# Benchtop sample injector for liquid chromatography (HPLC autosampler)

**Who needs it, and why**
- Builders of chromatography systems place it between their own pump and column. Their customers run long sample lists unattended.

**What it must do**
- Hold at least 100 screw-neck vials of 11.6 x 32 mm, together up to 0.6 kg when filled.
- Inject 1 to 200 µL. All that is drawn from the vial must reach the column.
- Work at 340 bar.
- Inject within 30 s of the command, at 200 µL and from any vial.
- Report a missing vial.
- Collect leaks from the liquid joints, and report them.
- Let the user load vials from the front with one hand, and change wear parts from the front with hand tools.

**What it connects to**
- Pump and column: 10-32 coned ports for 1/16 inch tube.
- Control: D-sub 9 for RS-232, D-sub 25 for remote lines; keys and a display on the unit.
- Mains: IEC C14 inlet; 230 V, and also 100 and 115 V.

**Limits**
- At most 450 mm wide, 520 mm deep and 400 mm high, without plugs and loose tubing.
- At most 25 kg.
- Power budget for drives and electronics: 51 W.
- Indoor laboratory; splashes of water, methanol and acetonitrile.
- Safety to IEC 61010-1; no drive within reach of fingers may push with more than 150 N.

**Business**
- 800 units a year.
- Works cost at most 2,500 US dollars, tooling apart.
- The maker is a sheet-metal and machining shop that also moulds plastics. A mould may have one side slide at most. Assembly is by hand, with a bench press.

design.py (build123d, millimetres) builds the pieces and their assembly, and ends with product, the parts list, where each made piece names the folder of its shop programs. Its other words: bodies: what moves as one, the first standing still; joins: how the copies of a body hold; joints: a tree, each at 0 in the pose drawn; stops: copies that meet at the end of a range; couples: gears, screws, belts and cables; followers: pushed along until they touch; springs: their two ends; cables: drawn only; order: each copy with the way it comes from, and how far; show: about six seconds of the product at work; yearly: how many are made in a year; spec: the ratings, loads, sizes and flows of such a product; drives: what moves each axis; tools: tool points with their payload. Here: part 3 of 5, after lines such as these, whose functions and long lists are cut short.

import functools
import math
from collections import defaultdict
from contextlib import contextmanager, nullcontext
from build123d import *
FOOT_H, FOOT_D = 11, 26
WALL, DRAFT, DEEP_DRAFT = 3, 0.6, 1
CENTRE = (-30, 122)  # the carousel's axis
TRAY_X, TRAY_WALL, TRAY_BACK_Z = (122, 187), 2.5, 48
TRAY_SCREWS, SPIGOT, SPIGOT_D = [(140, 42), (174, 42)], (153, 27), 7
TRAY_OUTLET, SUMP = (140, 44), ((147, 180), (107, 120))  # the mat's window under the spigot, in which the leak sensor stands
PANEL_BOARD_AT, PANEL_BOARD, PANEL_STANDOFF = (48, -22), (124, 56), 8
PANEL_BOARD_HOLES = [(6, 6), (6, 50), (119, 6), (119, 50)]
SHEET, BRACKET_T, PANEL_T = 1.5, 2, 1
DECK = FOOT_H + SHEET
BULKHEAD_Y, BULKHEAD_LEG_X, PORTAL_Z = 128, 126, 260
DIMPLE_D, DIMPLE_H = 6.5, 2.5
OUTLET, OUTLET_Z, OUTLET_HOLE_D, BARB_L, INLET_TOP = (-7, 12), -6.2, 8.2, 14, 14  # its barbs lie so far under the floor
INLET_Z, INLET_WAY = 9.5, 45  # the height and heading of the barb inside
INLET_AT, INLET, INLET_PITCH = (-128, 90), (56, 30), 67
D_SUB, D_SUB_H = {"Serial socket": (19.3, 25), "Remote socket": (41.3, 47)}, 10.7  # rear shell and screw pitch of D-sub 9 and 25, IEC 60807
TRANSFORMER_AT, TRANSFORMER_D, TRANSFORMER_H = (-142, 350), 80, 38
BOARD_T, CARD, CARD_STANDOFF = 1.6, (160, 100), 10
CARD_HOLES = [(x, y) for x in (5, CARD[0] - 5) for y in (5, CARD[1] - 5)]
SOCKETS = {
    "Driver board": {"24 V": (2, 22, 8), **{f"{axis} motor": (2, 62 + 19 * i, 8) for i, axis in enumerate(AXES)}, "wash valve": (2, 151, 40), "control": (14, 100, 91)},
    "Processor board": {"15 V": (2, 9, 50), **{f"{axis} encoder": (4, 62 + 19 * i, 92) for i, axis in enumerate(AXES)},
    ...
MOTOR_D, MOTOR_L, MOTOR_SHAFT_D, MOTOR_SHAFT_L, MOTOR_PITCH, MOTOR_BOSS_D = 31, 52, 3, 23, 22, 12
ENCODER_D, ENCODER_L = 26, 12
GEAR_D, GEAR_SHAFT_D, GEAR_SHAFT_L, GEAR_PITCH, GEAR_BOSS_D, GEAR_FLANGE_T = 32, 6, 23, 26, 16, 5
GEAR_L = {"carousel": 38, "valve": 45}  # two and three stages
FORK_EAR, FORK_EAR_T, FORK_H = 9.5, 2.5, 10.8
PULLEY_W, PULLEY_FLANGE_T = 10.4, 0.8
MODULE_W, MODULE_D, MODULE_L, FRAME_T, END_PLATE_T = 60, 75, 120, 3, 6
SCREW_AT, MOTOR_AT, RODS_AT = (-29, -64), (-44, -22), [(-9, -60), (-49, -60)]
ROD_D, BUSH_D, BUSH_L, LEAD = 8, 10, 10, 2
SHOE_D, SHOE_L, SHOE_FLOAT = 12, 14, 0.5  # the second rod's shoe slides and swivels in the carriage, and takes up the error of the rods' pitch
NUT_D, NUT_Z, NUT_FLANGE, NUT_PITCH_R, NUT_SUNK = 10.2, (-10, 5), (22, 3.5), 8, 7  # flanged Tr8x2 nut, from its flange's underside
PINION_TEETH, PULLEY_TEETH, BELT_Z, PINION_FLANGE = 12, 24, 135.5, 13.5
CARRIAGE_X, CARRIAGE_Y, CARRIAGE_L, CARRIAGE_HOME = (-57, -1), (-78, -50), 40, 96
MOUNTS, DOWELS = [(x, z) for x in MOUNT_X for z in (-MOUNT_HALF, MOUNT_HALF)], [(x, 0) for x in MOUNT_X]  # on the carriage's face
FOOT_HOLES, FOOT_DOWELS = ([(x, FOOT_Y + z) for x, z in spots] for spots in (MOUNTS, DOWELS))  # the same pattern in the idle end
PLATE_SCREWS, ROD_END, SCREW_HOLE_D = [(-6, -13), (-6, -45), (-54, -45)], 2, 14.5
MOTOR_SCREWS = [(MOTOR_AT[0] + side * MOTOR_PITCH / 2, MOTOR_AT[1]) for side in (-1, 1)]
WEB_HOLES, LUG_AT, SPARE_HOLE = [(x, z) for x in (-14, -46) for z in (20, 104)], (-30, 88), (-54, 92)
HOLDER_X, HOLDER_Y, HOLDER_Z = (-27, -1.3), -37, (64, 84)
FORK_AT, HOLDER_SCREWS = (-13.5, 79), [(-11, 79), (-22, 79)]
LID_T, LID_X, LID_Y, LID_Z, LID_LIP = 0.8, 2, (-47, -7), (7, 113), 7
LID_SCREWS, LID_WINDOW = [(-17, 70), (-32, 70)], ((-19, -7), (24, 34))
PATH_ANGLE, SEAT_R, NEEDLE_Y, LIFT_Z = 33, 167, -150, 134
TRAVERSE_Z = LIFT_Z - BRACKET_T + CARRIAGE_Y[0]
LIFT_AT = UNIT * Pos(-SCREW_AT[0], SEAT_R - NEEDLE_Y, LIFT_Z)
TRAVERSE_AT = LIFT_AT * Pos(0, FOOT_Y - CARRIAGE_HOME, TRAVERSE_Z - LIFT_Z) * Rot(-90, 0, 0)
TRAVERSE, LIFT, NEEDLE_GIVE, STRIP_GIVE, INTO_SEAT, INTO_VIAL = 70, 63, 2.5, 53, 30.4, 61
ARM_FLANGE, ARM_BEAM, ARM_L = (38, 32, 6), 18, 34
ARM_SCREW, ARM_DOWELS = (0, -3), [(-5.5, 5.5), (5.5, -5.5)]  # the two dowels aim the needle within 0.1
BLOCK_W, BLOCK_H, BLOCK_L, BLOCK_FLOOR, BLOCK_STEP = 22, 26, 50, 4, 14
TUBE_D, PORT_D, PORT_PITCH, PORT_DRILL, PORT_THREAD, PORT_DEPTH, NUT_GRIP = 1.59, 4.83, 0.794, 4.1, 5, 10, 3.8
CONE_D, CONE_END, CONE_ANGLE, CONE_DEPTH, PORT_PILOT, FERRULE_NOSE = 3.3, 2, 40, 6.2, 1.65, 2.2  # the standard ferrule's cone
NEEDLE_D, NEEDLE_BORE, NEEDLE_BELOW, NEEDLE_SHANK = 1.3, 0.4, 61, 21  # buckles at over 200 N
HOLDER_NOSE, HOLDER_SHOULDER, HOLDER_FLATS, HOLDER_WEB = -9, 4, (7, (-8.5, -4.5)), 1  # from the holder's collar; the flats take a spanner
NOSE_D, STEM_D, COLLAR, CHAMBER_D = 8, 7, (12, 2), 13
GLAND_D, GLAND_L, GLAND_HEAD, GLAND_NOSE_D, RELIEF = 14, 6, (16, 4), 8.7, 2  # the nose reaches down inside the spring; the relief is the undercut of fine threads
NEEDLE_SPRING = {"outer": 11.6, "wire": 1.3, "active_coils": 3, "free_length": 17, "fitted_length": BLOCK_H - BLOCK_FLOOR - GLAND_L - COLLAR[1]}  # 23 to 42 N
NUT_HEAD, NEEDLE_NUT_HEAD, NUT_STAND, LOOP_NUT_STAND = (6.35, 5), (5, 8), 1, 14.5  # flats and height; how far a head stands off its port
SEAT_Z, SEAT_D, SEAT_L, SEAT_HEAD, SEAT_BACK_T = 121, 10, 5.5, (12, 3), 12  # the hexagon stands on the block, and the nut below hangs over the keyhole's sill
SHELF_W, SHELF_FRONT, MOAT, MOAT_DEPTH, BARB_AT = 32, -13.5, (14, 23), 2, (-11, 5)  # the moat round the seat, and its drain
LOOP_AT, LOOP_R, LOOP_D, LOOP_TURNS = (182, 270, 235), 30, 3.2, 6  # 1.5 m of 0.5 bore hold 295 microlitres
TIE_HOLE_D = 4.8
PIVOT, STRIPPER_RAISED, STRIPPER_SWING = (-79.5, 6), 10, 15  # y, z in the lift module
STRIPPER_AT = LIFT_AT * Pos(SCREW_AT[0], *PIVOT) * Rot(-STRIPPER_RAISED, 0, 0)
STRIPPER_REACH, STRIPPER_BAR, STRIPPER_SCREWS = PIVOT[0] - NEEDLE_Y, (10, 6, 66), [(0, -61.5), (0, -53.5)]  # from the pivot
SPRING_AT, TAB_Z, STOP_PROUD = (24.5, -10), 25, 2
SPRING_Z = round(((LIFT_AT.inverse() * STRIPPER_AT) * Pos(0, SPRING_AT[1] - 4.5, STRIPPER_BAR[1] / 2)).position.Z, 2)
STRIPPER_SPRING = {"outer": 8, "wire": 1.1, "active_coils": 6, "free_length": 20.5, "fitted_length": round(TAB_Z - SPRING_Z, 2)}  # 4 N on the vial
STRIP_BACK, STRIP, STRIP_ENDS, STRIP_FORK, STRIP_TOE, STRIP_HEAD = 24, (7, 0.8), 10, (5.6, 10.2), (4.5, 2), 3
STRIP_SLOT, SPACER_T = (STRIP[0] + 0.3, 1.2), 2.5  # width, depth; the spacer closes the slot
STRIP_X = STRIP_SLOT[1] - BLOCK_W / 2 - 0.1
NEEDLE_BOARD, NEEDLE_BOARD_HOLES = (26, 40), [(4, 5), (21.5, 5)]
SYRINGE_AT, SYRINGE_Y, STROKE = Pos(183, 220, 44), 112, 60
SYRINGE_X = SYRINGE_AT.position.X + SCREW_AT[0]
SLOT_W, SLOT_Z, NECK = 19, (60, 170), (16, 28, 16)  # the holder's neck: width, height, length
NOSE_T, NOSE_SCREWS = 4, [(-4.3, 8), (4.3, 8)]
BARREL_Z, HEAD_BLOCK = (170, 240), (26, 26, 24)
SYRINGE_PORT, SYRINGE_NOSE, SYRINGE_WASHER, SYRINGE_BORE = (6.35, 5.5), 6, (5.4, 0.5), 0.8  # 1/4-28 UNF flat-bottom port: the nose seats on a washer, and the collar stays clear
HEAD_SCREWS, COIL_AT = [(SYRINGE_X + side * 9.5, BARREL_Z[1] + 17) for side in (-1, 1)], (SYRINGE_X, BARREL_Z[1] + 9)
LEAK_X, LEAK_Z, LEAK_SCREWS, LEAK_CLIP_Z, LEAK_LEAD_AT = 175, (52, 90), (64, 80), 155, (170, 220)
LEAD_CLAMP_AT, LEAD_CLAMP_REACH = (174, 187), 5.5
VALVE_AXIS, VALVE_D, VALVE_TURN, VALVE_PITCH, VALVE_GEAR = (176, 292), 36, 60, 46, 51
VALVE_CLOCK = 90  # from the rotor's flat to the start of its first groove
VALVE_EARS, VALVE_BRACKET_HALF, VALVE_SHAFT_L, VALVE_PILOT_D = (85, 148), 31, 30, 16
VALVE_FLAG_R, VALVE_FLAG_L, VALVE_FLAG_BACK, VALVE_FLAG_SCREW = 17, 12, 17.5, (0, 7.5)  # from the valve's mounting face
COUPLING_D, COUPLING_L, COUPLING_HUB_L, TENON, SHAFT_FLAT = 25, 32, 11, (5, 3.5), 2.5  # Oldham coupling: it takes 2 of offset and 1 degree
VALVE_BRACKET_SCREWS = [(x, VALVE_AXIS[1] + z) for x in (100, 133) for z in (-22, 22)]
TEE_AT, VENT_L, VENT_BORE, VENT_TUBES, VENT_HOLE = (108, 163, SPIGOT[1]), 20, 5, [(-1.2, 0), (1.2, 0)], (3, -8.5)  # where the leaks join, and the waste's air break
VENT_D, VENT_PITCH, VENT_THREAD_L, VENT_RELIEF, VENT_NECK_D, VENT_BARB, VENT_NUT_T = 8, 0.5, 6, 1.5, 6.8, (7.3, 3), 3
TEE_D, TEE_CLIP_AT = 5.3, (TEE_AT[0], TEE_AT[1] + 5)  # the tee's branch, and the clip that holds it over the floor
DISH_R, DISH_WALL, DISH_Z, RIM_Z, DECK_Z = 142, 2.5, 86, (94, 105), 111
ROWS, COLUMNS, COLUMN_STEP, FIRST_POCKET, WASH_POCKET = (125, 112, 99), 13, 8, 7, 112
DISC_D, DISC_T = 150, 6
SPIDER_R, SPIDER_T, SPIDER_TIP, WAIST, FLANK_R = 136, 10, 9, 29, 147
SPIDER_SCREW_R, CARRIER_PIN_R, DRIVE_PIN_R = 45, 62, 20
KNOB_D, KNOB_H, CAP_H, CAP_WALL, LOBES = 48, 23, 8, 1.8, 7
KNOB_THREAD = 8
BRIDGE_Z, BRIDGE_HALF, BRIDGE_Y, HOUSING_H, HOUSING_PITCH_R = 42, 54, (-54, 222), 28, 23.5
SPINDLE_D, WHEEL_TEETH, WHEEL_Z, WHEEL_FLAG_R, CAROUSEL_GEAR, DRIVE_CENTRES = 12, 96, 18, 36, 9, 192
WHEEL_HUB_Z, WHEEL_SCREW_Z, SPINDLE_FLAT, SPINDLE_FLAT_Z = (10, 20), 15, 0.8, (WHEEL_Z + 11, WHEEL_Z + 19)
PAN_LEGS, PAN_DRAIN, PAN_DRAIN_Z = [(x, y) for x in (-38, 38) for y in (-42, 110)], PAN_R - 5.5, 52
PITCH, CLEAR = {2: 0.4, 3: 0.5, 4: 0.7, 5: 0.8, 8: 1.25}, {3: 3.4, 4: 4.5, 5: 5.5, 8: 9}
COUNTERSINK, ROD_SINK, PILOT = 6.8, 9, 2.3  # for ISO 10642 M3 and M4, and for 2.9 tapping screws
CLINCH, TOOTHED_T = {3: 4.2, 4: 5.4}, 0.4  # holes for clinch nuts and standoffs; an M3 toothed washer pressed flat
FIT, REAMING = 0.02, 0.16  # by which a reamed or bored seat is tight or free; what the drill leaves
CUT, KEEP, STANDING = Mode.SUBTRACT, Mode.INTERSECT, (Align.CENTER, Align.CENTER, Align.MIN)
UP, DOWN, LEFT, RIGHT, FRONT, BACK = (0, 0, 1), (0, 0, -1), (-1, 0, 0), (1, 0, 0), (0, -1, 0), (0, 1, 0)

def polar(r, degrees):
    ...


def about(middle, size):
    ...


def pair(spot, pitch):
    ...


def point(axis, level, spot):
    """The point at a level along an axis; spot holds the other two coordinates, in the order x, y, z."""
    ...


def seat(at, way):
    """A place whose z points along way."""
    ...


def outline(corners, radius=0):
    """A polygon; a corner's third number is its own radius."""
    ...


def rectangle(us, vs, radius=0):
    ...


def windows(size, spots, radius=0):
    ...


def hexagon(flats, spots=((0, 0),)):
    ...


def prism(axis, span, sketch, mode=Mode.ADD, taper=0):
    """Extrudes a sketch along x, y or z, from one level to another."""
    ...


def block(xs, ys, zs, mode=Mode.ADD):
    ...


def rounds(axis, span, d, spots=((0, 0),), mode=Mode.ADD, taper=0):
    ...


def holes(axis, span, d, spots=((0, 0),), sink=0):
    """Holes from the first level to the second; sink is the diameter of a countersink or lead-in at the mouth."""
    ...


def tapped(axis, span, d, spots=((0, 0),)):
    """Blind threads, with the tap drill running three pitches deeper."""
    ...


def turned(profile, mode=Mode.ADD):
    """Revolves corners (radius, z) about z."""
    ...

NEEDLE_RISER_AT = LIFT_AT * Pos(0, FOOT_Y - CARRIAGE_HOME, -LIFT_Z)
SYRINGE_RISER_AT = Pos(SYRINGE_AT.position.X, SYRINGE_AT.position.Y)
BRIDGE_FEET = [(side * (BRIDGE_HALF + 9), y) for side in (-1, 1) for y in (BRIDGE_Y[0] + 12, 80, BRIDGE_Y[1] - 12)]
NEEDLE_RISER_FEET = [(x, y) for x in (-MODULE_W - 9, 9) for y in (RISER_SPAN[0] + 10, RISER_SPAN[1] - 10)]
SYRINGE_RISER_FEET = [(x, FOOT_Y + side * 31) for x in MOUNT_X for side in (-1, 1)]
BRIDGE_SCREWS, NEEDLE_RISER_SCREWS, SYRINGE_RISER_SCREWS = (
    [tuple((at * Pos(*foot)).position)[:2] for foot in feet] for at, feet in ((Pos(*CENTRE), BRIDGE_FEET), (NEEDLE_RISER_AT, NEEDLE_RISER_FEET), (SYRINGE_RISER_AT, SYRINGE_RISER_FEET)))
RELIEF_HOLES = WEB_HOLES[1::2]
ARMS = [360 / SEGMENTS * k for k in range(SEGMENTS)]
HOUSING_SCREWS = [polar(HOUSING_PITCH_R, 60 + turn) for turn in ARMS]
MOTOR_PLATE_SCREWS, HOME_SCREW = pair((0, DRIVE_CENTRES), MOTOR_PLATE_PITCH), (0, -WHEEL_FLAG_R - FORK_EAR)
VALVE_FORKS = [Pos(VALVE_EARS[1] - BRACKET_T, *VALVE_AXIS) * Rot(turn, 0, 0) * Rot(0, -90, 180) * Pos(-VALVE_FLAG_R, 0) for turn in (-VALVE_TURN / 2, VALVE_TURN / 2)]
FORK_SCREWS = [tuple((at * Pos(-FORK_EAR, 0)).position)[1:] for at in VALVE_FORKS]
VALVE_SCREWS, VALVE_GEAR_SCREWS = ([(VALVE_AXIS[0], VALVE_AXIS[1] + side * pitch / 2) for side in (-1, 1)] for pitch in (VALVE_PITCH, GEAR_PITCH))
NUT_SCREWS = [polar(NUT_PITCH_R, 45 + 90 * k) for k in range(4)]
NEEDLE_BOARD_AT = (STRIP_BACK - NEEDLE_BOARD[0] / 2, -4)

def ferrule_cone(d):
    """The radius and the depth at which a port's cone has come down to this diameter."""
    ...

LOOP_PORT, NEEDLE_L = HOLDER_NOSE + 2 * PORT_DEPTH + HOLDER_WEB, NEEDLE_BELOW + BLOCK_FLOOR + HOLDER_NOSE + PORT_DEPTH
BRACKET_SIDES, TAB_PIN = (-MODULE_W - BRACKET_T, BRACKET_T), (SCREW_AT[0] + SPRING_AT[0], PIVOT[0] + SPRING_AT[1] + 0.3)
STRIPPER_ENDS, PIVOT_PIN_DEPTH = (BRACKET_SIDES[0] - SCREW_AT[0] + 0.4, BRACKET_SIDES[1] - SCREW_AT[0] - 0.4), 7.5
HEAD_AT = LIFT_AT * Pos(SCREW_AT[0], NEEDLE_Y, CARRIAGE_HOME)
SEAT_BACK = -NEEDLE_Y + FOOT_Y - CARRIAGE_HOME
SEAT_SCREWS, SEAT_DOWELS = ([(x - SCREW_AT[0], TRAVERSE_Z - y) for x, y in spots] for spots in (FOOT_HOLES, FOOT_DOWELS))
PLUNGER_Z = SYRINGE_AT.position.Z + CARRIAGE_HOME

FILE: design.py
def spider_screws():
    return [polar(SPIDER_SCREW_R, turn) for turn in ARMS]


def make_disc():
    r = DISC_D / 2
    with BuildPart() as disc:
        turned([(CLEAR[KNOB_THREAD] / 2, 0), (r - 0.5, 0), (r, 0.5), (r, DISC_T, 1.5), (CLEAR[KNOB_THREAD] / 2, DISC_T)])
        holes("z", (0, DISC_T), CLEAR[3], spider_screws(), COUNTERSINK)
        holes("z", (0, DISC_T), 4 - FIT, [(CARRIER_PIN_R, 0)])
    return disc.part


def make_spider():
    centre = WAIST + FLANK_R
    root = (centre / 2, centre * math.sin(math.radians(60)) - FLANK_R)
    with BuildPart() as spider:
        with BuildSketch() as sketch:
            with BuildLine():
                for turn in ARMS:
                    at = lambda x, y, more=0: Vector(x, y).rotate(Axis.Z, turn + more)
                    Polyline(at(root[0], -root[1]), at(SPIDER_R, -SPIDER_TIP / 2), at(SPIDER_R, SPIDER_TIP / 2), at(*root))
                    ThreePointArc(at(*root), at(WAIST, 0, 60), at(root[0], -root[1], ARMS[1]))
            make_face()
            fillet(sketch.vertices().filter_by(lambda v: Vector(v).length > SPIDER_R), 1)
        extrude(amount=SPIDER_T)
        holes("z", (0, SPIDER_T), CLEAR[KNOB_THREAD])
        tapped("z", (0, 6), 3, spider_screws())
    return spider.part


def make_marker():
    """A tab on the disc with a wall along the spider's flank; the flank's middle lies on x."""
    centre, t, h = WAIST + FLANK_R, 1.2, SPIDER_T - 0.5
    with BuildPart() as flank:
        rounds("z", (0, h), 2 * (FLANK_R - 0.05), [(centre, 0)], taper=DRAFT)
    with BuildPart() as marker:
        add(flank.part)
        rounds("z", (0, h), 2 * (FLANK_R - t - 0.25), [(centre, 0)], CUT, -DRAFT)
        rounds("z", (0, h), centre, mode=KEEP, taper=DRAFT)
        rounds("z", (0, t), 72, [(15, 0)])
        add(flank.part, mode=KEEP)
    return marker.part


def lobed(d):
    with BuildSketch() as sketch:
        Circle(d / 2)
        with PolarLocations(0.6 * d, LOBES):
            Circle(0.16 * d, mode=CUT)
        fillet(sketch.vertices(), 0.07 * d)
    return sketch.sketch


@functools.cache
def knob_body(inset):
    """The knob as a full body, a little higher than itself."""
    r = KNOB_D / 2
    with BuildPart() as body:
        loft([lobed(KNOB_D - 1 - 2 * inset).face(), Pos(0, 0, KNOB_H + 1) * lobed(KNOB_D - 2 * inset).face()], ruled=True)
        turned([(0, inset * 1.2), (11 - inset, inset * 1.2), (11.3 - inset, 9 + inset * 0.4, 3 + inset), (r + 3 - inset, 21 + inset * 0.4), (r + 3, KNOB_H + 2), (0, KNOB_H + 2)], KEEP)
    return body.part


def make_knob():
    with BuildPart() as knob:
        add(knob_body(0))
        add(knob_body(2.5), mode=CUT)
        rounds("z", (2, 8), 18.5)
        prism("z", (3, 8), hexagon(13.05), CUT, -DRAFT)  # for the bolt's head
        holes("z", (0, 3), CLEAR[KNOB_THREAD])
        block((-KNOB_D, KNOB_D), (-KNOB_D, KNOB_D), (KNOB_H, KNOB_H + 5), CUT)
    return knob.part


@functools.cache
def cap_body(inset):
    r, h = KNOB_D / 2, CAP_H - inset
    with BuildPart() as body:
        loft([lobed(KNOB_D - 2 * inset).face(), Pos(0, 0, CAP_H) * lobed(KNOB_D - 0.6 - 2 * inset).face()], ruled=True)
        turned([(0, 0), (r + 1, 0), (r + 1 - inset / 2, h - 5), (17, h - 0.3, 4), (13, h - 2, 1.5), (7, h - 0.5, 20), (0, h - 0.5)], KEEP)
    return body.part


def make_knob_cap():
    with BuildPart() as cap:
        add(cap_body(0))
        add(cap_body(CAP_WALL), mode=CUT)
        zs = (8.4 - KNOB_H, CAP_H - CAP_WALL)
        rounds("z", zs, 8, taper=-DRAFT)  # a post keeps the bolt's head in its hexagon
        rounds("z", (zs[0], zs[1] - 0.5), 5.6, mode=CUT, taper=DRAFT)
    return cap.part


# Boards

def make_board(size, spots, hole=3.2):
    with BuildPart() as board:
        prism("z", (0, BOARD_T), rectangle((0, size[0]), (0, size[1])))
        holes("z", (0, BOARD_T), hole, spots)
    return board.part


def make_driver_board():
    return make_board(CARD, CARD_HOLES)


def make_processor_board():
    return make_board(CARD, CARD_HOLES)


def make_panel_board():
    return make_board(PANEL_BOARD, PANEL_BOARD_HOLES)


def make_needle_board():
    return make_board(NEEDLE_BOARD, NEEDLE_BOARD_HOLES, 2.2)


# Bought parts

def make_screw(kind, d, length):
    head_d, head_h, key = {"ISO4762": {2: (3.8, 2, 1.5), 3: (5.5, 3, 2.5), 4: (7, 4, 3), 5: (8.5, 5, 4)}, "ISO7380": {3: (5.7, 1.65, 2), 4: (7.6, 2.2, 2.5)},
                           "ISO7045": {3: (5.6, 2.4, 0), 2.9: (5.5, 2.4, 0), 4.2: (8, 3.4, 0)}, "ISO10642": {3: (6.72, 1.86, 2), 4: (8.96, 2.48, 2.5)}, "ISO4017": {8: (13, 5.3, 0)}, "ISO4026": {3: (0, 0, 1.5), 4: (0, 0, 2)}}[kind][d]
    r, top = head_d / 2, 0 if kind in ("ISO10642", "ISO4026") else head_h
    with BuildPart() as screw:
        turned([(0, -length), (0.38 * d, -length), (d / 2, -length + 0.12 * d), (d / 2, 0), (0, 0)])
        if kind == "ISO4762":
            turned([(0, 0), (r, 0), (r, 0.9 * top), (r - 0.1 * top, top), (0, top)])
        elif kind in ("ISO7380", "ISO7045"):
            turned([(0, 0), (r, 0), (r, 0.45 * top, 0.25 * top), (0.5 * r, top), (0, top)])
        elif kind == "ISO10642":
            turned([(0, 0), (r, 0), (d / 2, -head_h), (0, -head_h)])
        elif kind == "ISO4017":
            prism("z", (0, top), hexagon(head_d))
        if key:
            prism("z", (top, top - 0.45 * d), hexagon(key), CUT)
        elif kind == "ISO7045":
            for size in ((2.8, 0.7), (0.7, 2.8)):
                prism("z", (top, top - 1.5), windows(size, [(0, 0)]), CUT)
    return screw.part


def make_nut(d, flats, height):
    with BuildPart() as nut:
        prism("z", (0, height), hexagon(flats))
        holes("z", (0, height), d)
    return nut.part


def make_lock_nut():
    with BuildPart() as nut:
        add(make_nut(5, 8, 4.7))
        turned([(2.5, 4.7), (3.75, 4.7), (3.2, 6.2), (2.5, 6.2)])
    return nut.part


def make_clinch_nut(d, outside, height):
    with BuildPart() as nut:
        turned([(d / 2, -0.9), (CLINCH[d] / 2, -0.9), (CLINCH[d] / 2, 0), (outside / 2, 0), (outside / 2, height), (d / 2, height)])
    return nut.part

def make_jack_post():
    with BuildPart() as post:
        prism("z", (0, 4.8), hexagon(4.75))
        rounds("z", (0, -6), 3)
        holes("z", (4.8, 0.8), 2.84)  # 4-40 UNC, for the plug's screws
    return post.part


def make_bush(hole, bore, split=False):
    """A snap bush: its head lies on z = 0, and its barb catches behind the sheet. A split one opens to go round its cables."""
    r, grip, length = hole / 2 - 0.05, SHEET + 0.05, 4
    with BuildPart() as bush:
        turned([(bore / 2, -length), (r - 0.3, -length), (r, -length + 0.5), (r, -grip - 1.6), (r + 0.4, -grip), (r, -grip), (r, 0), (r + 1.5, 0), (r + 1, 1.2), (bore / 2 + 0.4, 1.2), (bore / 2, 0.8)])
        for size in ((2 * hole, 1), (1, 2 * hole)):
            prism("z", (0, -length), windows(size, [(0, 0)]), CUT)
        if split:
            block(about(0, 0.4), (0, hole), (0, 2), CUT)
    return bush.part


def make_pin(d, length):
    with BuildPart() as pin:
        turned([(0, 0), (0.4 * d, 0), (d / 2, 0.1 * d), (d / 2, length - 0.1 * d), (0.4 * d, length), (0, length)])
    return pin.part


def make_spring(outer, wire, fitted_length, **_):
    with BuildPart() as spring:
        rounds("z", (0, fitted_length), outer)
        holes("z", (0, fitted_length), outer - 2 * wire)
    return spring.part


def make_needle_spring():
    return make_spring(**NEEDLE_SPRING)


def make_stripper_spring():
    return make_spring(**STRIPPER_SPRING)


def make_motor_stator():
    with BuildPart() as stator:
        rounds("z", (0, -MOTOR_L), MOTOR_D)
        rounds("z", (0, 2), MOTOR_BOSS_D)
        holes("z", (-7, -MOTOR_L + 8), 23)
        holes("z", (2, -MOTOR_L), MOTOR_SHAFT_D + 0.05)
        holes("z", (0, -4.5), 3, pair((0, 0), MOTOR_PITCH))
    return stator.part


def make_motor_rotor():
    with BuildPart() as rotor:
        rounds("z", (MOTOR_SHAFT_L, -MOTOR_L - 9), MOTOR_SHAFT_D)
        rounds("z", (-7.1, -MOTOR_L + 8.1), 22)
    return rotor.part


def make_encoder():
    with BuildPart() as encoder:
        rounds("z", (0, -ENCODER_L), ENCODER_D)
        holes("z", (-1.5, -ENCODER_L + 1.5), ENCODER_D - 3)
        holes("z", (0, -1.5), 7)
        block((6, 11.6), (-4, 4), (-3, -1.5))
        block((6, 11.6), (-4, 4), (-ENCODER_L + 1.5, -6))
    return encoder.part


def make_code_wheel():
    with BuildPart() as wheel:
        rounds("z", (-2, -8), 6)
        rounds("z", (-4.2, -4.8), 20)
        holes("z", (-2, -8), MOTOR_SHAFT_D)
    return wheel.part


def make_gear_housing(length):
    with BuildPart() as housing:
        rounds("z", (0, -length + GEAR_FLANGE_T), GEAR_D)
        rounds("z", (0, 2), GEAR_BOSS_D)
        holes("z", (-8, -length), GEAR_D - 4)
        holes("z", (2, -8), GEAR_SHAFT_D + 0.05)
        holes("z", (0, -5), 3, pair((0, 0), GEAR_PITCH))
    return housing.part


def make_gear_flange():
    with BuildPart() as flange:
        rounds("z", (0, GEAR_FLANGE_T), GEAR_D)
        holes("z", (0, GEAR_FLANGE_T), MOTOR_BOSS_D + 0.05)
        holes("z", (GEAR_FLANGE_T, 0), CLEAR[3], pair((0, 0), MOTOR_PITCH), COUNTERSINK)
    return flange.part


def make_gear_output(length):
    with BuildPart() as output:
        rounds("z", (GEAR_SHAFT_L, -9), GEAR_SHAFT_D)
        rounds("z", (-8.1, -length + 8), GEAR_D - 4.5)
        holes("z", (-length, -13), 9)
        block((SHAFT_FLAT, 4), (-4, 4), (5, GEAR_SHAFT_L), CUT)
    return output.part


def make_fork():
    """A light barrier that stands on z = 0; what breaks it passes along y."""
    with BuildPart() as fork:
        block(about(0, 12), about(0, 6.3), (0, FORK_H))
        block((-FORK_EAR - 3, 0), about(0, 6.3), (0, FORK_EAR_T))
        block(about(0, 3.1), about(0, 6.3), (3, FORK_H), CUT)
        holes("z", (0, FORK_EAR_T), 3.2, [(-FORK_EAR, 0)])
    return fork.part


def make_fitting(stand=NUT_STAND, head=NUT_HEAD):
    """A 10-32 UNF nut and its ferrule, as they sit in a port whose mouth lies at z = 0."""
    with BuildPart() as fitting:
        rounds("z", (stand, -NUT_GRIP), PORT_D)
        prism("z", (stand, stand + head[1]), hexagon(head[0]))
        turned([(r, -depth) for r, depth in ((0, NUT_GRIP), (CONE_D / 2, NUT_GRIP), ferrule_cone(CONE_D), ferrule_cone(FERRULE_NOSE), (0, ferrule_cone(FERRULE_NOSE)[1]))])
        holes("z", (stand + head[1], -PORT_DEPTH), TUBE_D)
    return fitting.part


def make_barb():
    with BuildPart() as barb:
        rounds("z", (0, -3.5), 5)
        prism("z", (0, 3), hexagon(7))
        turned([(0, 3), (2, 3), (2, 7), (2.5, 7), (1.9, 11), (0, 11)])
        holes("z", (11, -3.5), 3)
    return barb.part


def make_shoulder_screw():
    """DIN 923 M3 x 1: its shoulder stands on z = 0."""
    with BuildPart() as screw:
        turned([(0, -4.5), (1.15, -4.5), (1.5, -4.15), (1.5, 0), (2, 0), (2, 1), (3.5, 1), (3.5, 2.8, 0.4), (0, 2.8)])
        block((-4, 4), about(0, 0.8), (1.9, 2.8), CUT)
    return screw.part


def push_mount():
    """Its foot lies on z = 0, and its split arrow catches behind the sheet."""
    r, grip = TIE_HOLE_D / 2 - 0.05, SHEET + 0.05
    turned([(0, -grip - 3), (r - 0.8, -grip - 3), (r + 0.4, -grip), (r, -grip), (r, 0), (4, 0), (4, 1), (0, 1)])
    block(about(0, 1.4), about(0, 8), (0, -grip - 3), CUT)


def make_tie():
    reach = (LOOP_TURNS + 0.5) * LOOP_D
    with BuildPart() as tie:
        push_mount()
        prism("y", about(0, 3.6), rectangle(about(0, LOOP_D + 4.4), (0.5, reach + 3), 2))
        prism("y", about(0, 3.6), rectangle(about(0, LOOP_D + 2.4), (2, reach + 2), 1), CUT)
    return tie.part


def make_tee_clip():
    high = TEE_AT[2] - DECK
    with BuildPart() as clip:
        push_mount()
        block(about(0, 3), about(0, 3), (1, high))
        rounds("y", about(0, 3), TEE_D + 2, [(0, high)])
        holes("y", about(0, 3), TEE_D, [(0, high)])
        block(about(0, TEE_D - 0.8), about(0, 3), (high, high + TEE_D), CUT)
    return clip.part


def make_clip():
    """An adhesive clip that stands on z = 0; its lead runs along y."""
    with BuildPart() as clip:
        block(about(0, 14), about(0, 9), (0, 1))
        prism("y", about(0, 5), outline([(-4, 1), (-4, 4.6, 1), (4.5, 4.6), (4.5, 3.6), (-3, 3.6), (-3, 1)]))
    return clip.part


def make_lead_clamp():
    """A P-clip whose screw stands at the origin; its lead runs along y."""
    with BuildPart() as clamp:
        block((-3.5, LEAD_CLAMP_REACH), about(0, 6), (0, 1.6))
        rounds("y", about(0, 6), 3.6, [(LEAD_CLAMP_REACH, 1.8)])
        holes("y", about(0, 6), 2, [(LEAD_CLAMP_REACH, 1.8)])
        holes("z", (0, 1.6), CLEAR[3])
    return clamp.part


def make_leak_sensor():
    with BuildPart() as sensor:
        prism("z", (0, -3), hexagon(8))
        rounds("z", (-3, -37.5), 3)
        rounds("z", (0, 8), 5)
    return sensor.part


def make_foot():
    r = FOOT_D / 2
    with BuildPart() as foot:
        turned([(1.7, 0), (r, 0), (r - 1, -FOOT_H, 3), (4.5, -FOOT_H), (4.5, -5), (1.7, -5)])
    return foot.part


def make_outlet(*ways):
    """A bulkhead fitting under a floor at z = 0, with a barb toward each of these angles."""
    with BuildPart() as outlet:
        prism("z", (0, -2.5), hexagon(12))
        rounds("z", (-9.5, 4.5), 8)
        for d, mode in ((5, Mode.ADD), (4, CUT)):
            with Locations(*(Pos(0, 0, OUTLET_Z) * Rot(0, 0, way) * Rot(0, 90, 0) for way in ways)):
                Cylinder(d / 2, BARB_L, align=STANDING, mode=mode)
        holes("z", (4.5, -8.6), 5)
    return outlet.part


def make_waste_inlet():
    """The outlet's inner half: an elbow for the hose from the waste vent."""
    with BuildPart() as inlet:
        rounds("z", (SHEET, INLET_TOP), 12)
        rounds("x", (0, BARB_L), 7, [(0, INLET_Z)])
        holes("z", (SHEET, 5.5), 8)
        holes("z", (SHEET, INLET_TOP - 1.5), 5)
        holes("x", (0, BARB_L), 5.4, [(0, INLET_Z)])
    return inlet.part


def make_hose_tee():
    with BuildPart() as tee:
        for d, mode in ((TEE_D, Mode.ADD), (3.8, CUT)):
            rounds("x", (-BARB_L, BARB_L), d + 0.2, mode=mode)
            rounds("y", (0, BARB_L), d, mode=mode)
    return tee.part


def make_transformer():
    r, h = TRANSFORMER_D / 2, TRANSFORMER_H
    with BuildPart() as transformer:
        turned([(CLEAR[5] / 2, 0), (r, 0, 7), (r, h - 1.5, 7), (20, h - 1.5), (18, h), (CLEAR[5] / 2, h)])
    return transformer.part


def make_inlet():
    with BuildPart() as inlet:  # IEC 60320 C14 with switch, fuse drawer and voltage selector
        prism("z", (0, -45), windows(INLET, [(0, 0)], 1))
        prism("z", (0, 3), windows((INLET_PITCH + 9, INLET[1] + 4), [(0, 0)], 3))
        holes("z", (0, 3), CLEAR[3], pair((0, 0), INLET_PITCH))
        prism("z", (3, -15), outline([(-26, -8.2), (-1.5, -8.2), (-1.5, 4), (-6, 8.2), (-21.5, 8.2), (-26, 4)]), CUT)
        prism("z", (-15, -2), windows((2, 4), [(-20.75, -2), (-13.75, 2), (-6.75, -2)]))
        prism("z", (3, 4), windows((10, 24), [(7, 0)], 1))
        prism("z", (3, 6), windows((10, 18), [(21, 0)], 1))
    return inlet.part


def make_d_sub(name):
    opening, pitch = D_SUB[name]
    with BuildPart() as socket:
        prism("z", (0, 1), windows((pitch + 6, 12.5), [(0, 0)], 1))
        for zs, w, h in (((-8, 0), opening / 2, D_SUB_H / 2), ((0, 7), opening / 2 - 1.2, 4.2)):
            prism("z", zs, outline([(h / 3 - w, -h), (w - h / 3, -h), (w, h), (-w, h)], 2))
        holes("z", (0, 1), 3.1, pair((0, 0), pitch))
    return socket.part


def make_ring_lug():
    with BuildPart() as lug:
        rounds("z", (0, 0.8), 8)
        block((-8, 0), (-2, 2), (0, 0.8))
        rounds("x", (-7, -18), 4.5, [(0, 2.25)])
        holes("z", (0, 0.8), 4.3)
    return lug.part


def socket_size(pins, tail=False):
    """Keyed sockets with their plugs: one row at 2.5 pitch, a box header for ribbon cable, or one slim row for the keypad's tail."""
    return (2.54 * pins + 0.5, 3.2, 12) if tail else (2.5 * pins + 2.4, 5.8, 9) if pins < 10 else (1.27 * pins + 7.6, 8.8, 12)


def make_socket(pins, tail=False):
    length, width, height = socket_size(pins, tail)
    with BuildPart() as socket:
        prism("z", (0, height - 2), windows((length, width), [(0, 0)]))
        prism("z", (height - 2, height), windows((length - 1.6, width - 1.6), [(0, 0)]))
        prism("z", (2, height - 2), windows((2, 0.8), [(0, width / 2 - 0.4)]), CUT)
    return socket.part


def make_led_display():
    with BuildPart() as display:
        prism("z", (0, 4), windows((30, 13), [(0, 0)]))
    return display.part


def make_vial():
    with BuildPart() as vial:
        turned([(0, 0), (5.8, 0, 1), (5.8, 23, 1), (4.4, 25), (4.4, 32), (3.2, 32), (3.2, 24), (4.8, 22), (4.8, 1), (0, 1)])
    return vial.part


def make_vial_cap():
    with BuildPart() as cap:
        turned([(4.4, 25.5), (6.2, 25.5), (6.2, 34, 0.8), (3, 34), (3, 32), (4.4, 32)])
        with BuildSketch(Plane.XY.offset(25.5)):
            with PolarLocations(6.3, 20):
                Circle(0.4)
        extrude(amount=7, mode=CUT)
    return cap.part


# Assembly: each piece is put in its turn, which gives its place, its body and its step in the order
# Set screws and the screws of the moving parts go in with threadlocker, which no join names
# Clinch nuts, standoffs and the earth stud are pressed into the bare sheet before it is coated, and the stud's land is masked

places, bodies, joins, steps = defaultdict(list), defaultdict(list, frame=[]), [], [[]]
HERE = Location()


def on(at, *spot):
    """A point of a place, in the product's coordinates."""
    return [round(v, 3) for v in (at * Pos(*spot)).position]


def along(at, way):
    return [round(v, 5) for v in (at * Pos(*way)).position - at.position]


def way_in(at, moves):
    """The straight moves from a piece's place outward."""
    return {"path": [along(at, move) for move in moves]} if moves else {}


def copy(name, at, body="frame", to=None, join=None):
    places[name].append(at)
    label = f"{name}-{len(places[name])}"
    bodies[body].append(label)
    if to:
        joins.append([label, to, join])
    return label


def step(labels, at, *moves, **words):
    steps[-1].append({"put": labels, **way_in(at, moves), **words})
    return labels


def put(name, at, *moves, **words):
    """One copy, which comes in by these moves, given in its own coordinates."""
    return step([copy(name, at, **words)], at, *moves)[0]


def put_each(name, ats, *moves, **words):
    return step([copy(name, at, **words) for at in ats], ats[0], *moves)


def screws(name, at, way, level, spots, body="frame", out=30, **words):
    """Screws, nuts or washers that bear on a level, and look along way."""
    axis = "xyz"[[abs(v) for v in way].index(1)]
    return put_each(name, [at * seat(point(axis, level, spot), way) for spot in spots], (0, 0, out), body=body, **words)


def clinch(d, sheet, at, way, level, spots, body="frame"):
    screws(f"Clinch nut M{d}", at, way, level, spots, body, 10, to=sheet, join="press")


def earthing_screws(name, way, level, spots):
    """Their toothed washers bite through the powder coat, and earth the sheet."""
    screws("Toothed washer M3", HERE, way, level, spots, out=10)
    screws(name, HERE, way, level + sum(way) * TOOTHED_T, spots)


@contextmanager
def built_aside(name, at, *moves):
    steps.append([])
    yield
    group = {"group": name, "steps": steps.pop()}
    steps[-1].append(group)
    step([f"@{name}"], at, *moves)


def bearing(size, at, housing, fixed, turning, *moves):
    return step([copy(f"Bearing {size} outer", at, fixed, housing, "press"), copy(f"Bearing {size} inner", at, turning)], at, *moves)[1]


def motor(axis, at, fixed, gear, gear_at):
    """A motor. Its gear is pressed on first, with the bare rear end of the shaft on the anvil; then the encoder goes over that end."""
    rotor_body, rear = f"{axis} rotor", at * Pos(0, 0, -MOTOR_L)
    stator, rotor = step([copy("Motor stator", at, fixed), copy("Motor rotor", at, rotor_body)], at)
    gear = put(gear, gear_at, (0, 0, 30), body=rotor_body, to=rotor, join="press")
    step([copy("Encoder", rear, fixed, stator, "glue"), copy("Code wheel", rear, rotor_body, rotor, "press")], at, (0, 0, -20))  # adhesive pad and push-on hub, as sold
    joints.append({"name": rotor_body, "type": "hinge", "on": fixed, "moves": rotor_body, "at": on(at, 0, 0, 0), "axis": along(at, UP)})
    motors[axis] = stator, rotor, at
    return gear


def gearmotor(axis, at, output_body, ratio):
    name, back = f"{axis.capitalize()} gear", at * Pos(0, 0, -GEAR_L[axis])
    with built_aside(f"{axis} gearmotor", at, (0, 0, -60)):
        sun = motor(axis, back, "frame", f"{name} sun", back * Pos(0, 0, 9))
        put(f"{name} flange", back, (0, 0, 40))
        screws("Countersunk screw M3x8", back, UP, GEAR_FLANGE_T, pair((0, 0), MOTOR_PITCH))
        output = step([copy(f"{name} housing", at), copy(f"{name} output", at, output_body)], at, (0, 0, 40))[1]
    couples.append({"follows": f"{axis} rotor", "drive": output_body, "ratio": ratio, "between": [sun, output], "unit": True})


def light_barrier(name, at, body, *moves):
    put("Light barrier", at, *moves, body=body)
    screws("Screw M3x6", at, UP, FORK_EAR_T, [(-FORK_EAR, 0)], body, 20)
    barriers[name] = body, at


def module_frame(axis, at, web_nuts, *moves, body="frame"):
    """A frame with its carriage, rods and lead screw. The screw is pressed in while the idle end is bare, with an anvil under the bearing's inner ring."""
    spindle, middle, screw_at = f"{axis} screw", at * Pos(0, 0, CARRIAGE_HOME), at * Pos(*SCREW_AT)
    nut_at = middle * Pos(*SCREW_AT, CARRIAGE_L / 2 - NUT_SUNK)
    with built_aside(f"{axis} frame", at, *moves) if moves else nullcontext():
        frame = put("Module frame", at, body=body)
        clinch(4, frame, at, DOWN, MODULE_L - FRAME_T, PLATE_SCREWS, body)
        clinch(4, frame, at, FRONT, -FRAME_T, web_nuts, body)
        idle_ring = bearing(685, screw_at, frame, body, spindle, (0, 0, 20), (0, -40, 0))
        with built_aside(f"{axis} carriage", at, (0, -60, 0)):
            carriage = put("Carriage", middle, body=axis)
            for side in (1, -1):
                put("Bush", middle * Pos(*RODS_AT[0], side * (CARRIAGE_L - BUSH_L) / 2 - BUSH_L / 2), (0, 0, side * 20), body=axis, to=carriage, join="press")
            put("Guide shoe", middle * seat((RODS_AT[1][0] - SHOE_L / 2, RODS_AT[1][1], 0), RIGHT), (0, 0, -20), body=axis)
            nut = put("Lead nut", nut_at, (0, 0, 25), body=axis)
            screws("Screw M3x10", nut_at, UP, NUT_FLANGE[1], NUT_SCREWS, axis)
            put("Pin 2x12", at * seat((FORK_AT[0], CARRIAGE_Y[1] - 4, FORK_AT[1]), BACK), (0, 0, 15), body=axis, to=carriage, join="press")
            screws("Pin 3x10", middle, FRONT, CARRIAGE_Y[0] + 5, DOWELS, axis, 15, to=carriage, join="press")
        put_each("Guide rod", [at * Pos(*rod) for rod in RODS_AT], (0, 0, 130), body=body, to=frame, join="press")
        screw = put("Lead screw", screw_at, (0, 0, 130), body=spindle)
        joins.append([idle_ring, screw, "press"])  # the journal is k5, drawn at its nominal size
    return screw, nut


def cable_bracket(at, body, *moves):
    with built_aside(f"{body} cable bracket", at, *moves):
        put("Cable grip", at * GRIP, (0, 0, 15), body=body, to=put("Cable bracket", at, body=body), join="snap")


def linear_module(axis, at, fixed, screw_and_nut, reach, pulley="Screw pulley", belt="Short belt", **words):
    """Builds a module up on its frame; the carriage is the body of the axis."""
    spindle, middle, plate_at = f"{axis} screw", at * Pos(0, 0, CARRIAGE_HOME), at * Pos(0, 0, MODULE_L)
    screw_at, motor_at = at * Pos(*SCREW_AT), at * Pos(*MOTOR_AT, MODULE_L - FRAME_T)
    with built_aside(f"{axis} motor", at, (0, 0, -28), (-50, 0, 0)):
        pinion = motor(axis, motor_at, fixed, "Pinion", at * Pos(*MOTOR_AT, BELT_Z))
    with built_aside(f"{axis} end plate", at, (0, 0, 40)):
        bearing(625, plate_at * Pos(*SCREW_AT), put("End plate", plate_at, body=fixed), fixed, spindle, (0, 0, -15))
    screws("Screw M4x12", plate_at, UP, END_PLATE_T, PLATE_SCREWS, fixed)
    screws("Countersunk screw M4x10", plate_at, UP, END_PLATE_T, RODS_AT, fixed)
    screws("Screw M3x12", plate_at, UP, END_PLATE_T, MOTOR_SCREWS, fixed)
    pulley, clamped = put(pulley, screw_at * Pos(0, 0, BELT_Z), (0, 0, 30), body=spindle), screw_at * Pos(0, 0, BELT_Z + PULLEY_W / 2 + PULLEY_FLANGE_T)
    put("Toothed washer M5", clamped, (0, 0, 15), body=spindle)
    put("Nut M5", clamped * Pos(0, 0, 0.6), (0, 0, 15), body=spindle)
    belt = step([copy(belt, at * Pos(0, 0, BELT_Z), fixed)], at, in_place="wound")[0]  # endless, and slipped on with the pulley
    with built_aside(f"{axis} home sensor", at, (0, 0, -25), (40, 0, 0)):
        put("Sensor holder", at, body=fixed)
        light_barrier(f"{axis} home", at * seat((FORK_AT[0], HOLDER_Y, FORK_AT[1]), FRONT), fixed, (0, 0, 15))
    screws("Countersunk screw M3x8", at, BACK, 0, HOLDER_SCREWS, fixed)
    put("Module cover", at, (20, 0, 0), body=fixed)
    screws("Pan screw M3x6", at, RIGHT, LID_X - DIMPLE_H, LID_SCREWS, fixed)
    joints.append({"name": axis, "type": "slide", "on": fixed, "moves": axis, "at": on(middle, *SCREW_AT, 0), "axis": along(at, UP), "range": [-reach, 0], **words})
    joints.append({"name": spindle, "type": "hinge", "on": fixed, "moves": spindle, "at": on(screw_at, 0, 0, MODULE_L), "axis": along(at, UP)})
    couples.append({"follows": spindle, "drive": axis, "ratio": -360 / LEAD, "between": screw_and_nut, "unit": True})
    couples.append({"follows": f"{axis} rotor", "drive": spindle, "between": [pinion, pulley], "belt": belt})


def socket_piece(board, name):
    return "Tail socket" if name == "keys" else f"Socket {SOCKETS[board][name][0]} pins"


def plugs(board, at, label, body="frame", under=False):
    """Solders a board's sockets on."""
    for name, (_, x, y, *turn) in SOCKETS[board].items():
        sockets[board, name] = at * Pos(x, y, 0 if under else BOARD_T) * Rot(180 * under, 0, sum(turn))
    step([copy(socket_piece(board, name), place, body, label, "solder") for (owner, name), place in sockets.items() if owner == board], at, (0, 0, -20 if under else 20))


def fit_carousel_drive():
    centre = Pos(*CENTRE)
    housing_at, spindle_at, belt_z = centre * Pos(0, 0, BRIDGE_Z), centre * Rot(0, 0, 25), WHEEL_Z + 5
    gear_at = housing_at * Pos(0, DRIVE_CENTRES, BRACKET_T) * Rot(0, 0, 90) * Rot(180, 0, 0)
    with built_aside("carousel drive", HERE, (0, 0, 360)):
        bridge = put("Bridge", centre)
        clinch(4, bridge, centre, UP, DECK + BRACKET_T, BRIDGE_FEET)
        clinch(4, bridge, centre, DOWN, BRIDGE_Z - BRACKET_T, HOUSING_SCREWS + MOTOR_PLATE_SCREWS)
        clinch(3, bridge, centre, UP, BRIDGE_Z, [HOME_SCREW])
        with built_aside("bearing housing", HERE, (0, 0, 40)):
            housing = put("Bearing housing", housing_at)
            upper = bearing(6001, housing_at * Pos(0, 0, HOUSING_H - 8), housing, "frame", "carousel", (0, 0, 20))
        screws("Screw M4x10", housing_at, UP, 5, HOUSING_SCREWS)
        with built_aside("spindle", HERE, (0, 0, 70)):  # a tube through the empty lower seat backs the upper bearing's inner ring
            spindle = put("Spindle", spindle_at, body="carousel")
            hub = put("Hub", TURNTABLE, (0, 0, 30), body="carousel", to=spindle, join="press")
            put("Pin 4x8", TURNTABLE * Pos(DRIVE_PIN_R, 0, DISH_Z - 5.7), (0, 0, 15), body="carousel", to=hub, join="press")
        lower = bearing(6001, housing_at * Pos(0, 0, -BRACKET_T), housing, "frame", "carousel", (0, 0, -40))  # pressed by both rings at once, with the spindle's top and the housing's flange backed
        joins.extend([ring, spindle, "press"] for ring in (upper, lower))  # the spindle is ground to k5, drawn at its nominal size
        light_barrier("carousel home", centre * Pos(0, -WHEEL_FLAG_R, BRIDGE_Z - BRACKET_T) * Rot(0, 0, 90) * Rot(180, 0, 0), "frame", (0, 0, 35))
        with built_aside("carousel motor", HERE, (0, 0, 50)):
            put("Motor plate", housing_at * Pos(0, DRIVE_CENTRES))
            gearmotor("carousel", gear_at, "carousel pinion", CAROUSEL_GEAR)
            screws("Screw M3x6", gear_at, UP, BRACKET_T, pair((0, 0), GEAR_PITCH), out=35)
            pinion = put("Drive pulley", centre * Pos(0, DRIVE_CENTRES, belt_z), (0, 0, -30), body="carousel pinion")
            screws("Set screw M3x5", centre, BACK, DRIVE_CENTRES + 7.5, [(0, belt_z + 9.5)], "carousel pinion")
        screws("Screw M4x6", housing_at, UP, BRACKET_T, MOTOR_PLATE_SCREWS)
        with built_aside("carousel pulley", HERE, (0, 0, -40)):
            wheel = put("Carousel pulley", spindle_at * Pos(0, 0, WHEEL_Z), body="carousel")
            put("Pin 2x12", spindle_at * Pos(WHEEL_FLAG_R, 0, WHEEL_Z + 5), (0, 0, 20), body="carousel", to=wheel, join="press")
        screws("Set screw M4x6", spindle_at, FRONT, -SPINDLE_D / 2 + SPINDLE_FLAT - 6, [(0, sum(SPINDLE_FLAT_Z) / 2)], "carousel", 70)
        belt = step([copy("Long belt", centre * Pos(0, 0, belt_z))], HERE, in_place="wound")[0]  # endless, and slipped on with the motor slid in
        put("Well pan", centre, (0, 0, 60))
        screws("Pan leg screw", centre, DOWN, BRIDGE_Z - BRACKET_T, PAN_LEGS, out=40)
    screws("Button screw M4x6", HERE, DOWN, FOOT_H, BRIDGE_SCREWS)
    joints.append({"name": "carousel", "type": "hinge", "on": "frame", "moves": "carousel", "at": [*CENTRE, BRIDGE_Z + HOUSING_H / 2], "axis": UP})
    joints.append({"name": "carousel pinion", "type": "hinge", "on": "frame", "moves": "carousel pinion", "at": on(gear_at, 0, 0, 0), "axis": along(gear_at, UP)})
    couples.append({"follows": "carousel pinion", "drive": "carousel", "between": [pinion, wheel], "belt": belt})


def fit_stripper():
    """The bracket with its arm and spring, which goes on the traverse's carriage under the lift's frame."""
    at, t, spring_at = STRIPPER_AT, STRIPPER_BAR[1], LIFT_AT * Pos(*TAB_PIN, SPRING_Z)
    with built_aside("stripper", LIFT_AT, (0, 0, 30)):
        bracket = put("Stripper bracket", LIFT_AT, body="traverse")
        with built_aside("stripper arm", LIFT_AT, (0, -40, 0)):
            arm = put("Stripper arm", at, body="stripper")
            put("Stripper foot", at, (0, 0, -20), body="stripper")
            screws("Countersunk screw M3x10", at, UP, t / 2, STRIPPER_SCREWS, "stripper")
            screws("Set screw M4x10", at, UP, 10 - t / 2 - STOP_PROUD, [SPRING_AT], "stripper")  # the arm's lower stop, and the spring's pilot
            put("Stripper spring", spring_at, (0, 0, 20), body="traverse")
        for way, end in zip((LEFT, RIGHT), STRIPPER_ENDS):
            screws("Pin 3x10", at, way, end - way[0] * PIVOT_PIN_DEPTH, [(0, 0)], "stripper", 15, to=arm, join="press")
        put("Pin 4x8", LIFT_AT * Pos(*TAB_PIN, TAB_Z - 3), (0, 0, 15), body="traverse", to=bracket, join="press")
    joints.append({"name": "stripper", "type": "hinge", "on": "traverse", "moves": "stripper", "at": on(at, 0, 0, 0), "axis": along(at, LEFT), "range": [-STRIPPER_SWING, 0]})
    springs.append({"copy": "Stripper spring-1", "from": ["stripper", on(spring_at, 0, 0, 0)], "to": ["traverse", on(LIFT_AT, *TAB_PIN, TAB_Z)]})


def fit_needle_head():
    face, holder_at = LIFT_AT * Pos(SCREW_AT[0], CARRIAGE_Y[0], CARRIAGE_HOME), HEAD_AT * Pos(0, 0, BLOCK_FLOOR - BLOCK_H / 2)
    board_at = HEAD_AT * seat((-BLOCK_W / 2 - SPACER_T - BOARD_T, *NEEDLE_BOARD_AT), RIGHT)
    with built_aside("needle head", HEAD_AT, (0, -80, 0)):
        arm = put("Needle arm", face, body="lift")
        screws("Pin 3x10", face, FRONT, -ARM_L + 5, ARM_DOWELS, "lift", 15, to=arm, join="press")
        put("Needle block", HEAD_AT, (0, -20, 0), body="lift")
        screws("Screw M4x20", face, BACK, -ARM_L + 12, [ARM_SCREW], "lift", 50)
        put("Needle holder", holder_at, (0, 0, 40), body="needle")
        put("Needle spring", holder_at * Pos(0, 0, COLLAR[1]), (0, 0, 40), body="lift")
        put("Gland", HEAD_AT * Pos(0, 0, BLOCK_H / 2), (0, 0, 25), body="lift")
        put("Loop nut", holder_at * Pos(0, 0, LOOP_PORT), (0, 0, 45), body="needle")
        with built_aside("needle", HEAD_AT, (0, 0, -30)):
            needle = put("Needle", HEAD_AT * Pos(0, 0, -BLOCK_H / 2 - NEEDLE_BELOW), body="needle")
            put("Needle nut", holder_at * seat((0, 0, HOLDER_NOSE), DOWN), (0, 0, -30), body="needle", to=needle, join="crimp")  # the port's cone swages the ferrule on
    screws("Screw M4x12", LIFT_AT * Pos(0, 0, CARRIAGE_HOME), FRONT, CARRIAGE_Y[0] - ARM_FLANGE[2], MOUNTS, "lift", 20)
    put("Sensor strip", HEAD_AT * seat((STRIP_X - STRIP[1] - 0.1, STRIP_BACK, BLOCK_H / 2), RIGHT), (0, 0, -20), body="strip")
    screws("Shoulder screw", STRIPPER_AT, LEFT, STRIP_X, [(STRIP_BACK - STRIPPER_REACH, 0)], "stripper")
    put("Board spacer", board_at * Pos(0, 0, BOARD_T), (0, 0, -20), body="lift")
    with built_aside("needle board", board_at, (0, 0, -30)):
        plugs("Needle board", board_at, put("Needle board", board_at, body="lift"), "lift")
    screws("Screw M2x8", board_at, DOWN, 0, NEEDLE_BOARD_HOLES, "lift")
    for name, give, spot in (("needle", NEEDLE_GIVE, (0, 0)), ("strip", STRIP_GIVE, (STRIP_X - 0.5, STRIP_BACK))):
        joints.append({"name": name, "type": "slide", "on": "lift", "moves": name, "at": on(HEAD_AT, *spot, 0), "axis": UP, "range": [0, give]})
    springs.append({"copy": "Needle spring-1", "from": ["needle", on(holder_at, 0, 0, COLLAR[1])], "to": ["lift", on(HEAD_AT, 0, 0, BLOCK_H / 2 - GLAND_L)]})

def fit_needle_unit():
    seat_at = SEAT_AT * Pos(0, 0, SEAT_Z)
    with built_aside("needle unit", HERE, (0, 0, 360)):
        screw_and_nut = module_frame("traverse", TRAVERSE_AT, WEB_HOLES)
        with built_aside("needle seat", SEAT_AT, (0, -40, 0)):
            screws("Pin 3x10", SEAT_AT, BACK, SEAT_BACK - 7, SEAT_DOWELS, out=15, to=put("Seat block", SEAT_AT), join="press")
            for name in ("Seat", "Seat seal", "Seat cap"):
                put(name, seat_at, (0, 0, 20))
            screws("Seat barb", seat_at, DOWN, -SEAT_L, [BARB_AT], out=20)
            screws("Fitting", seat_at, DOWN, -SEAT_L, [(0, 0)], out=20)
        screws("Screw M4x10", TRAVERSE_AT, UP, FRAME_T, FOOT_HOLES, out=20)
        linear_module("traverse", TRAVERSE_AT, "frame", screw_and_nut, TRAVERSE)
        fit_stripper()
        screw_and_nut = module_frame("lift", LIFT_AT, [LUG_AT, *RELIEF_HOLES], (0, 0, 30), body="traverse")
        put_each("Screw M4x12", [LIFT_AT * Pos(*spot, FRAME_T) for spot in FOOT_HOLES], (0, 0, 20), (MODULE_W, 0, 0), body="traverse")
        linear_module("lift", LIFT_AT, "traverse", screw_and_nut, LIFT, after={"carousel": TO_VIAL, "traverse": ROWS[0] - SEAT_R})  # over the seat it goes down half as far
        put("Ring lug", FRAME_LUG, (0, 0, 10), body="traverse")
        screws("Screw M4x6", FRAME_LUG, UP, 0.8, [(0, 0)], "traverse")
        cable_bracket(LIFT_RELIEF, "traverse", (0, 40, 0))
        screws("Button screw M4x6", LIFT_AT, BACK, SHEET, RELIEF_HOLES, "traverse")
        fit_needle_head()
        with built_aside("needle riser", HERE, (0, 0, -30)):
            clinch(4, put("Needle riser", NEEDLE_RISER_AT), NEEDLE_RISER_AT, UP, DECK + BRACKET_T, NEEDLE_RISER_FEET)
        screws("Screw M4x8", NEEDLE_RISER_AT, DOWN, TRAVERSE_Z - BRACKET_T, WEB_HOLES, out=70)
    screws("Button screw M4x6", HERE, DOWN, FOOT_H, NEEDLE_RISER_SCREWS)


def fit_syringe_drive():
    middle = SYRINGE_AT * Pos(0, 0, CARRIAGE_HOME)
    with built_aside("syringe drive", HERE, (-5, 0, 0), (0, 0, 360)):
        riser = put("Syringe riser", SYRINGE_RISER_AT)
        clinch(4, riser, SYRINGE_RISER_AT, UP, DECK + BRACKET_T, SYRINGE_RISER_FEET)
        clinch(4, riser, SYRINGE_AT, DOWN, -BRACKET_T, FOOT_HOLES)
        screw_and_nut = module_frame("syringe", SYRINGE_AT, RELIEF_HOLES, (0, 0, 20))
        screws("Screw M4x8", SYRINGE_AT, UP, FRAME_T, FOOT_HOLES, out=20)
        linear_module("syringe", SYRINGE_AT, "frame", screw_and_nut, STROKE, "Syringe pulley", "Syringe belt")
        put("Plunger holder", middle * Pos(SCREW_AT[0], CARRIAGE_Y[0]), (0, -20, 0), body="syringe")
        screws("Screw M4x12", middle, FRONT, CARRIAGE_Y[0] - ARM_FLANGE[2], MOUNTS, "syringe", 50)
        with built_aside("waste vent", HERE, (0, 40, 0)):
            put("Cable bracket", VENT_BRACKET)
            put("Waste vent", VENT_AT, (0, 0, 25))
            put("Vent nut", VENT_AT * Pos(0, 0, -SHEET - VENT_NUT_T), (0, 0, -20))
        screws("Button screw M4x6", SYRINGE_AT, BACK, SHEET, RELIEF_HOLES)
    screws("Button screw M4x6", HERE, DOWN, FOOT_H, SYRINGE_RISER_SCREWS)


def fit_valve():
    gear_at, rotor_at = VALVE_AT * Pos(0, 0, VALVE_EARS[0] - VALVE_EARS[1]), VALVE_AT * Rot(0, 0, -VALVE_CLOCK)
    hubs = [gear_at * Pos(0, 0, GEAR_SHAFT_L - COUPLING_HUB_L), rotor_at * Pos(0, 0, COUPLING_HUB_L - VALVE_SHAFT_L) * Rot(180, 0, 0)]
    flag_at = rotor_at * Pos(0, 0, -VALVE_FLAG_BACK)
    with built_aside("valve unit", HERE, (-15, 0, 0), (0, 0, 120)):
        bracket = put("Valve bracket", HERE)
        clinch(4, bracket, HERE, BACK, BULKHEAD_Y + SHEET + BRACKET_T, VALVE_BRACKET_SCREWS)
        clinch(4, bracket, HERE, LEFT, VALVE_EARS[1] - BRACKET_T, VALVE_SCREWS)
        clinch(3, bracket, HERE, RIGHT, VALVE_EARS[1], FORK_SCREWS)
        gearmotor("valve", gear_at, "valve", VALVE_GEAR)
        screws("Screw M3x6", gear_at, UP, BRACKET_T, pair((0, 0), GEAR_PITCH), out=20)
        step([copy("Coupling", hubs[0], "valve"), copy("Coupling disc", hubs[0], "valve"), copy("Coupling", hubs[1], "valve")], rotor_at, (0, 0, COUPLING_HUB_L + 1), (70, 0, 0))
        with built_aside("valve flag", rotor_at, (70, 0, 0)):
            flag = put("Valve flag", flag_at, body="valve")
            put("Pin 2x12", flag_at * Pos(*polar(VALVE_FLAG_R, 90 - VALVE_TURN / 2)), (0, 0, 15), body="valve", to=flag, join="press")
        for name, at, side in zip(("valve load", "valve inject"), VALVE_FORKS, (-1, 1)):
            light_barrier(name, at, "frame", (0, 10 * side, 0), (-40, 0, 0))
        step([copy("Valve body", VALVE_AT), copy("Valve rotor", rotor_at, "valve")], VALVE_AT, (0, 0, 40))
        screws("Screw M4x8", VALVE_AT, UP, 4, pair((0, 0), VALVE_PITCH), out=60)
        for at, spot in ((hubs[0], (0, COUPLING_HUB_L / 2)), (hubs[1], (0, COUPLING_HUB_L / 2)), (flag_at, VALVE_FLAG_SCREW)):
            screws("Set screw M4x6", at, RIGHT, SHAFT_FLAT + 6, [spot], "valve")
    screws("Button screw M4x6", HERE, FRONT, BULKHEAD_Y, VALVE_BRACKET_SCREWS)
    joints.append({"name": "valve", "type": "hinge", "on": "frame", "moves": "valve", "at": on(VALVE_AT, 0, 0, 0), "axis": RIGHT, "range": [0, VALVE_TURN]})


def fit_syringe_bay():
    y, face = BULKHEAD_Y, SYRINGE_AT * Pos(SCREW_AT[0], CARRIAGE_Y[0], CARRIAGE_HOME)
    put("Plunger nose", face, (0, -40, 0), body="syringe")
    screws("Screw M3x10", face, FRONT, -NECK[2] - NOSE_T, NOSE_SCREWS, "syringe")
    with built_aside("syringe", HERE, (0, -140, 0)):
        put("Wash valve", HERE)
        barrel_at = Pos(SYRINGE_X, SYRINGE_Y)
        put("Syringe washer", barrel_at * Pos(0, 0, BARREL_Z[1] + SYRINGE_NOSE), (0, 0, -20))
        step([copy("Syringe barrel", barrel_at), copy("Syringe plunger", barrel_at, "syringe")], HERE, (0, 0, -20))
    screws("Screw M3x30", HERE, FRONT, y - HEAD_BLOCK[1], HEAD_SCREWS, out=50)
    screws("Thumb screw", HERE, DOWN, PLUNGER_Z - NECK[1] / 2, [(SYRINGE_X, SYRINGE_Y)], "syringe", 45)
    with built_aside("drip tray", HERE, (0, -140, 0)):
        tray = put("Drip tray", HERE)
        put("Tray outlet", Pos(*TRAY_OUTLET, FOOT_H), (0, 0, -20))
        put("Tray outlet nut", Pos(*TRAY_OUTLET, FOOT_H + TRAY_WALL), (0, 0, 90))
        put("Tray mat", Pos(0, 0, FOOT_H + TRAY_WALL), (0, 0, 90), to=tray, join="rests")
        put("Spigot", seat((SPIGOT[0], y - 2.8, SPIGOT[1]), FRONT), (0, 0, 25), to=tray, join="snap")  # tight in its hole as well, which seals it
    screws("Button screw M3x6", HERE, FRONT, y - 2.6, TRAY_SCREWS)
    with built_aside("leak sensor", HERE, (0, -20, 0), (0, 0, 40)):
        put("Leak bracket", HERE)
        put("Leak sensor", Pos(LEAK_X, y - 13, LEAK_Z[0]), (0, 0, -20))
        put("Nut M5", Pos(LEAK_X, y - 13, LEAK_Z[0] + SHEET), (0, 0, 45))
    screws("Button screw M3x6", HERE, FRONT, y - SHEET, [(LEAK_X, z) for z in LEAK_SCREWS])
    screws("Lead clamp", HERE, FRONT, y, [LEAD_CLAMP_AT])
    screws("Button screw M3x6", HERE, FRONT, y - 1.6, [LEAD_CLAMP_AT])
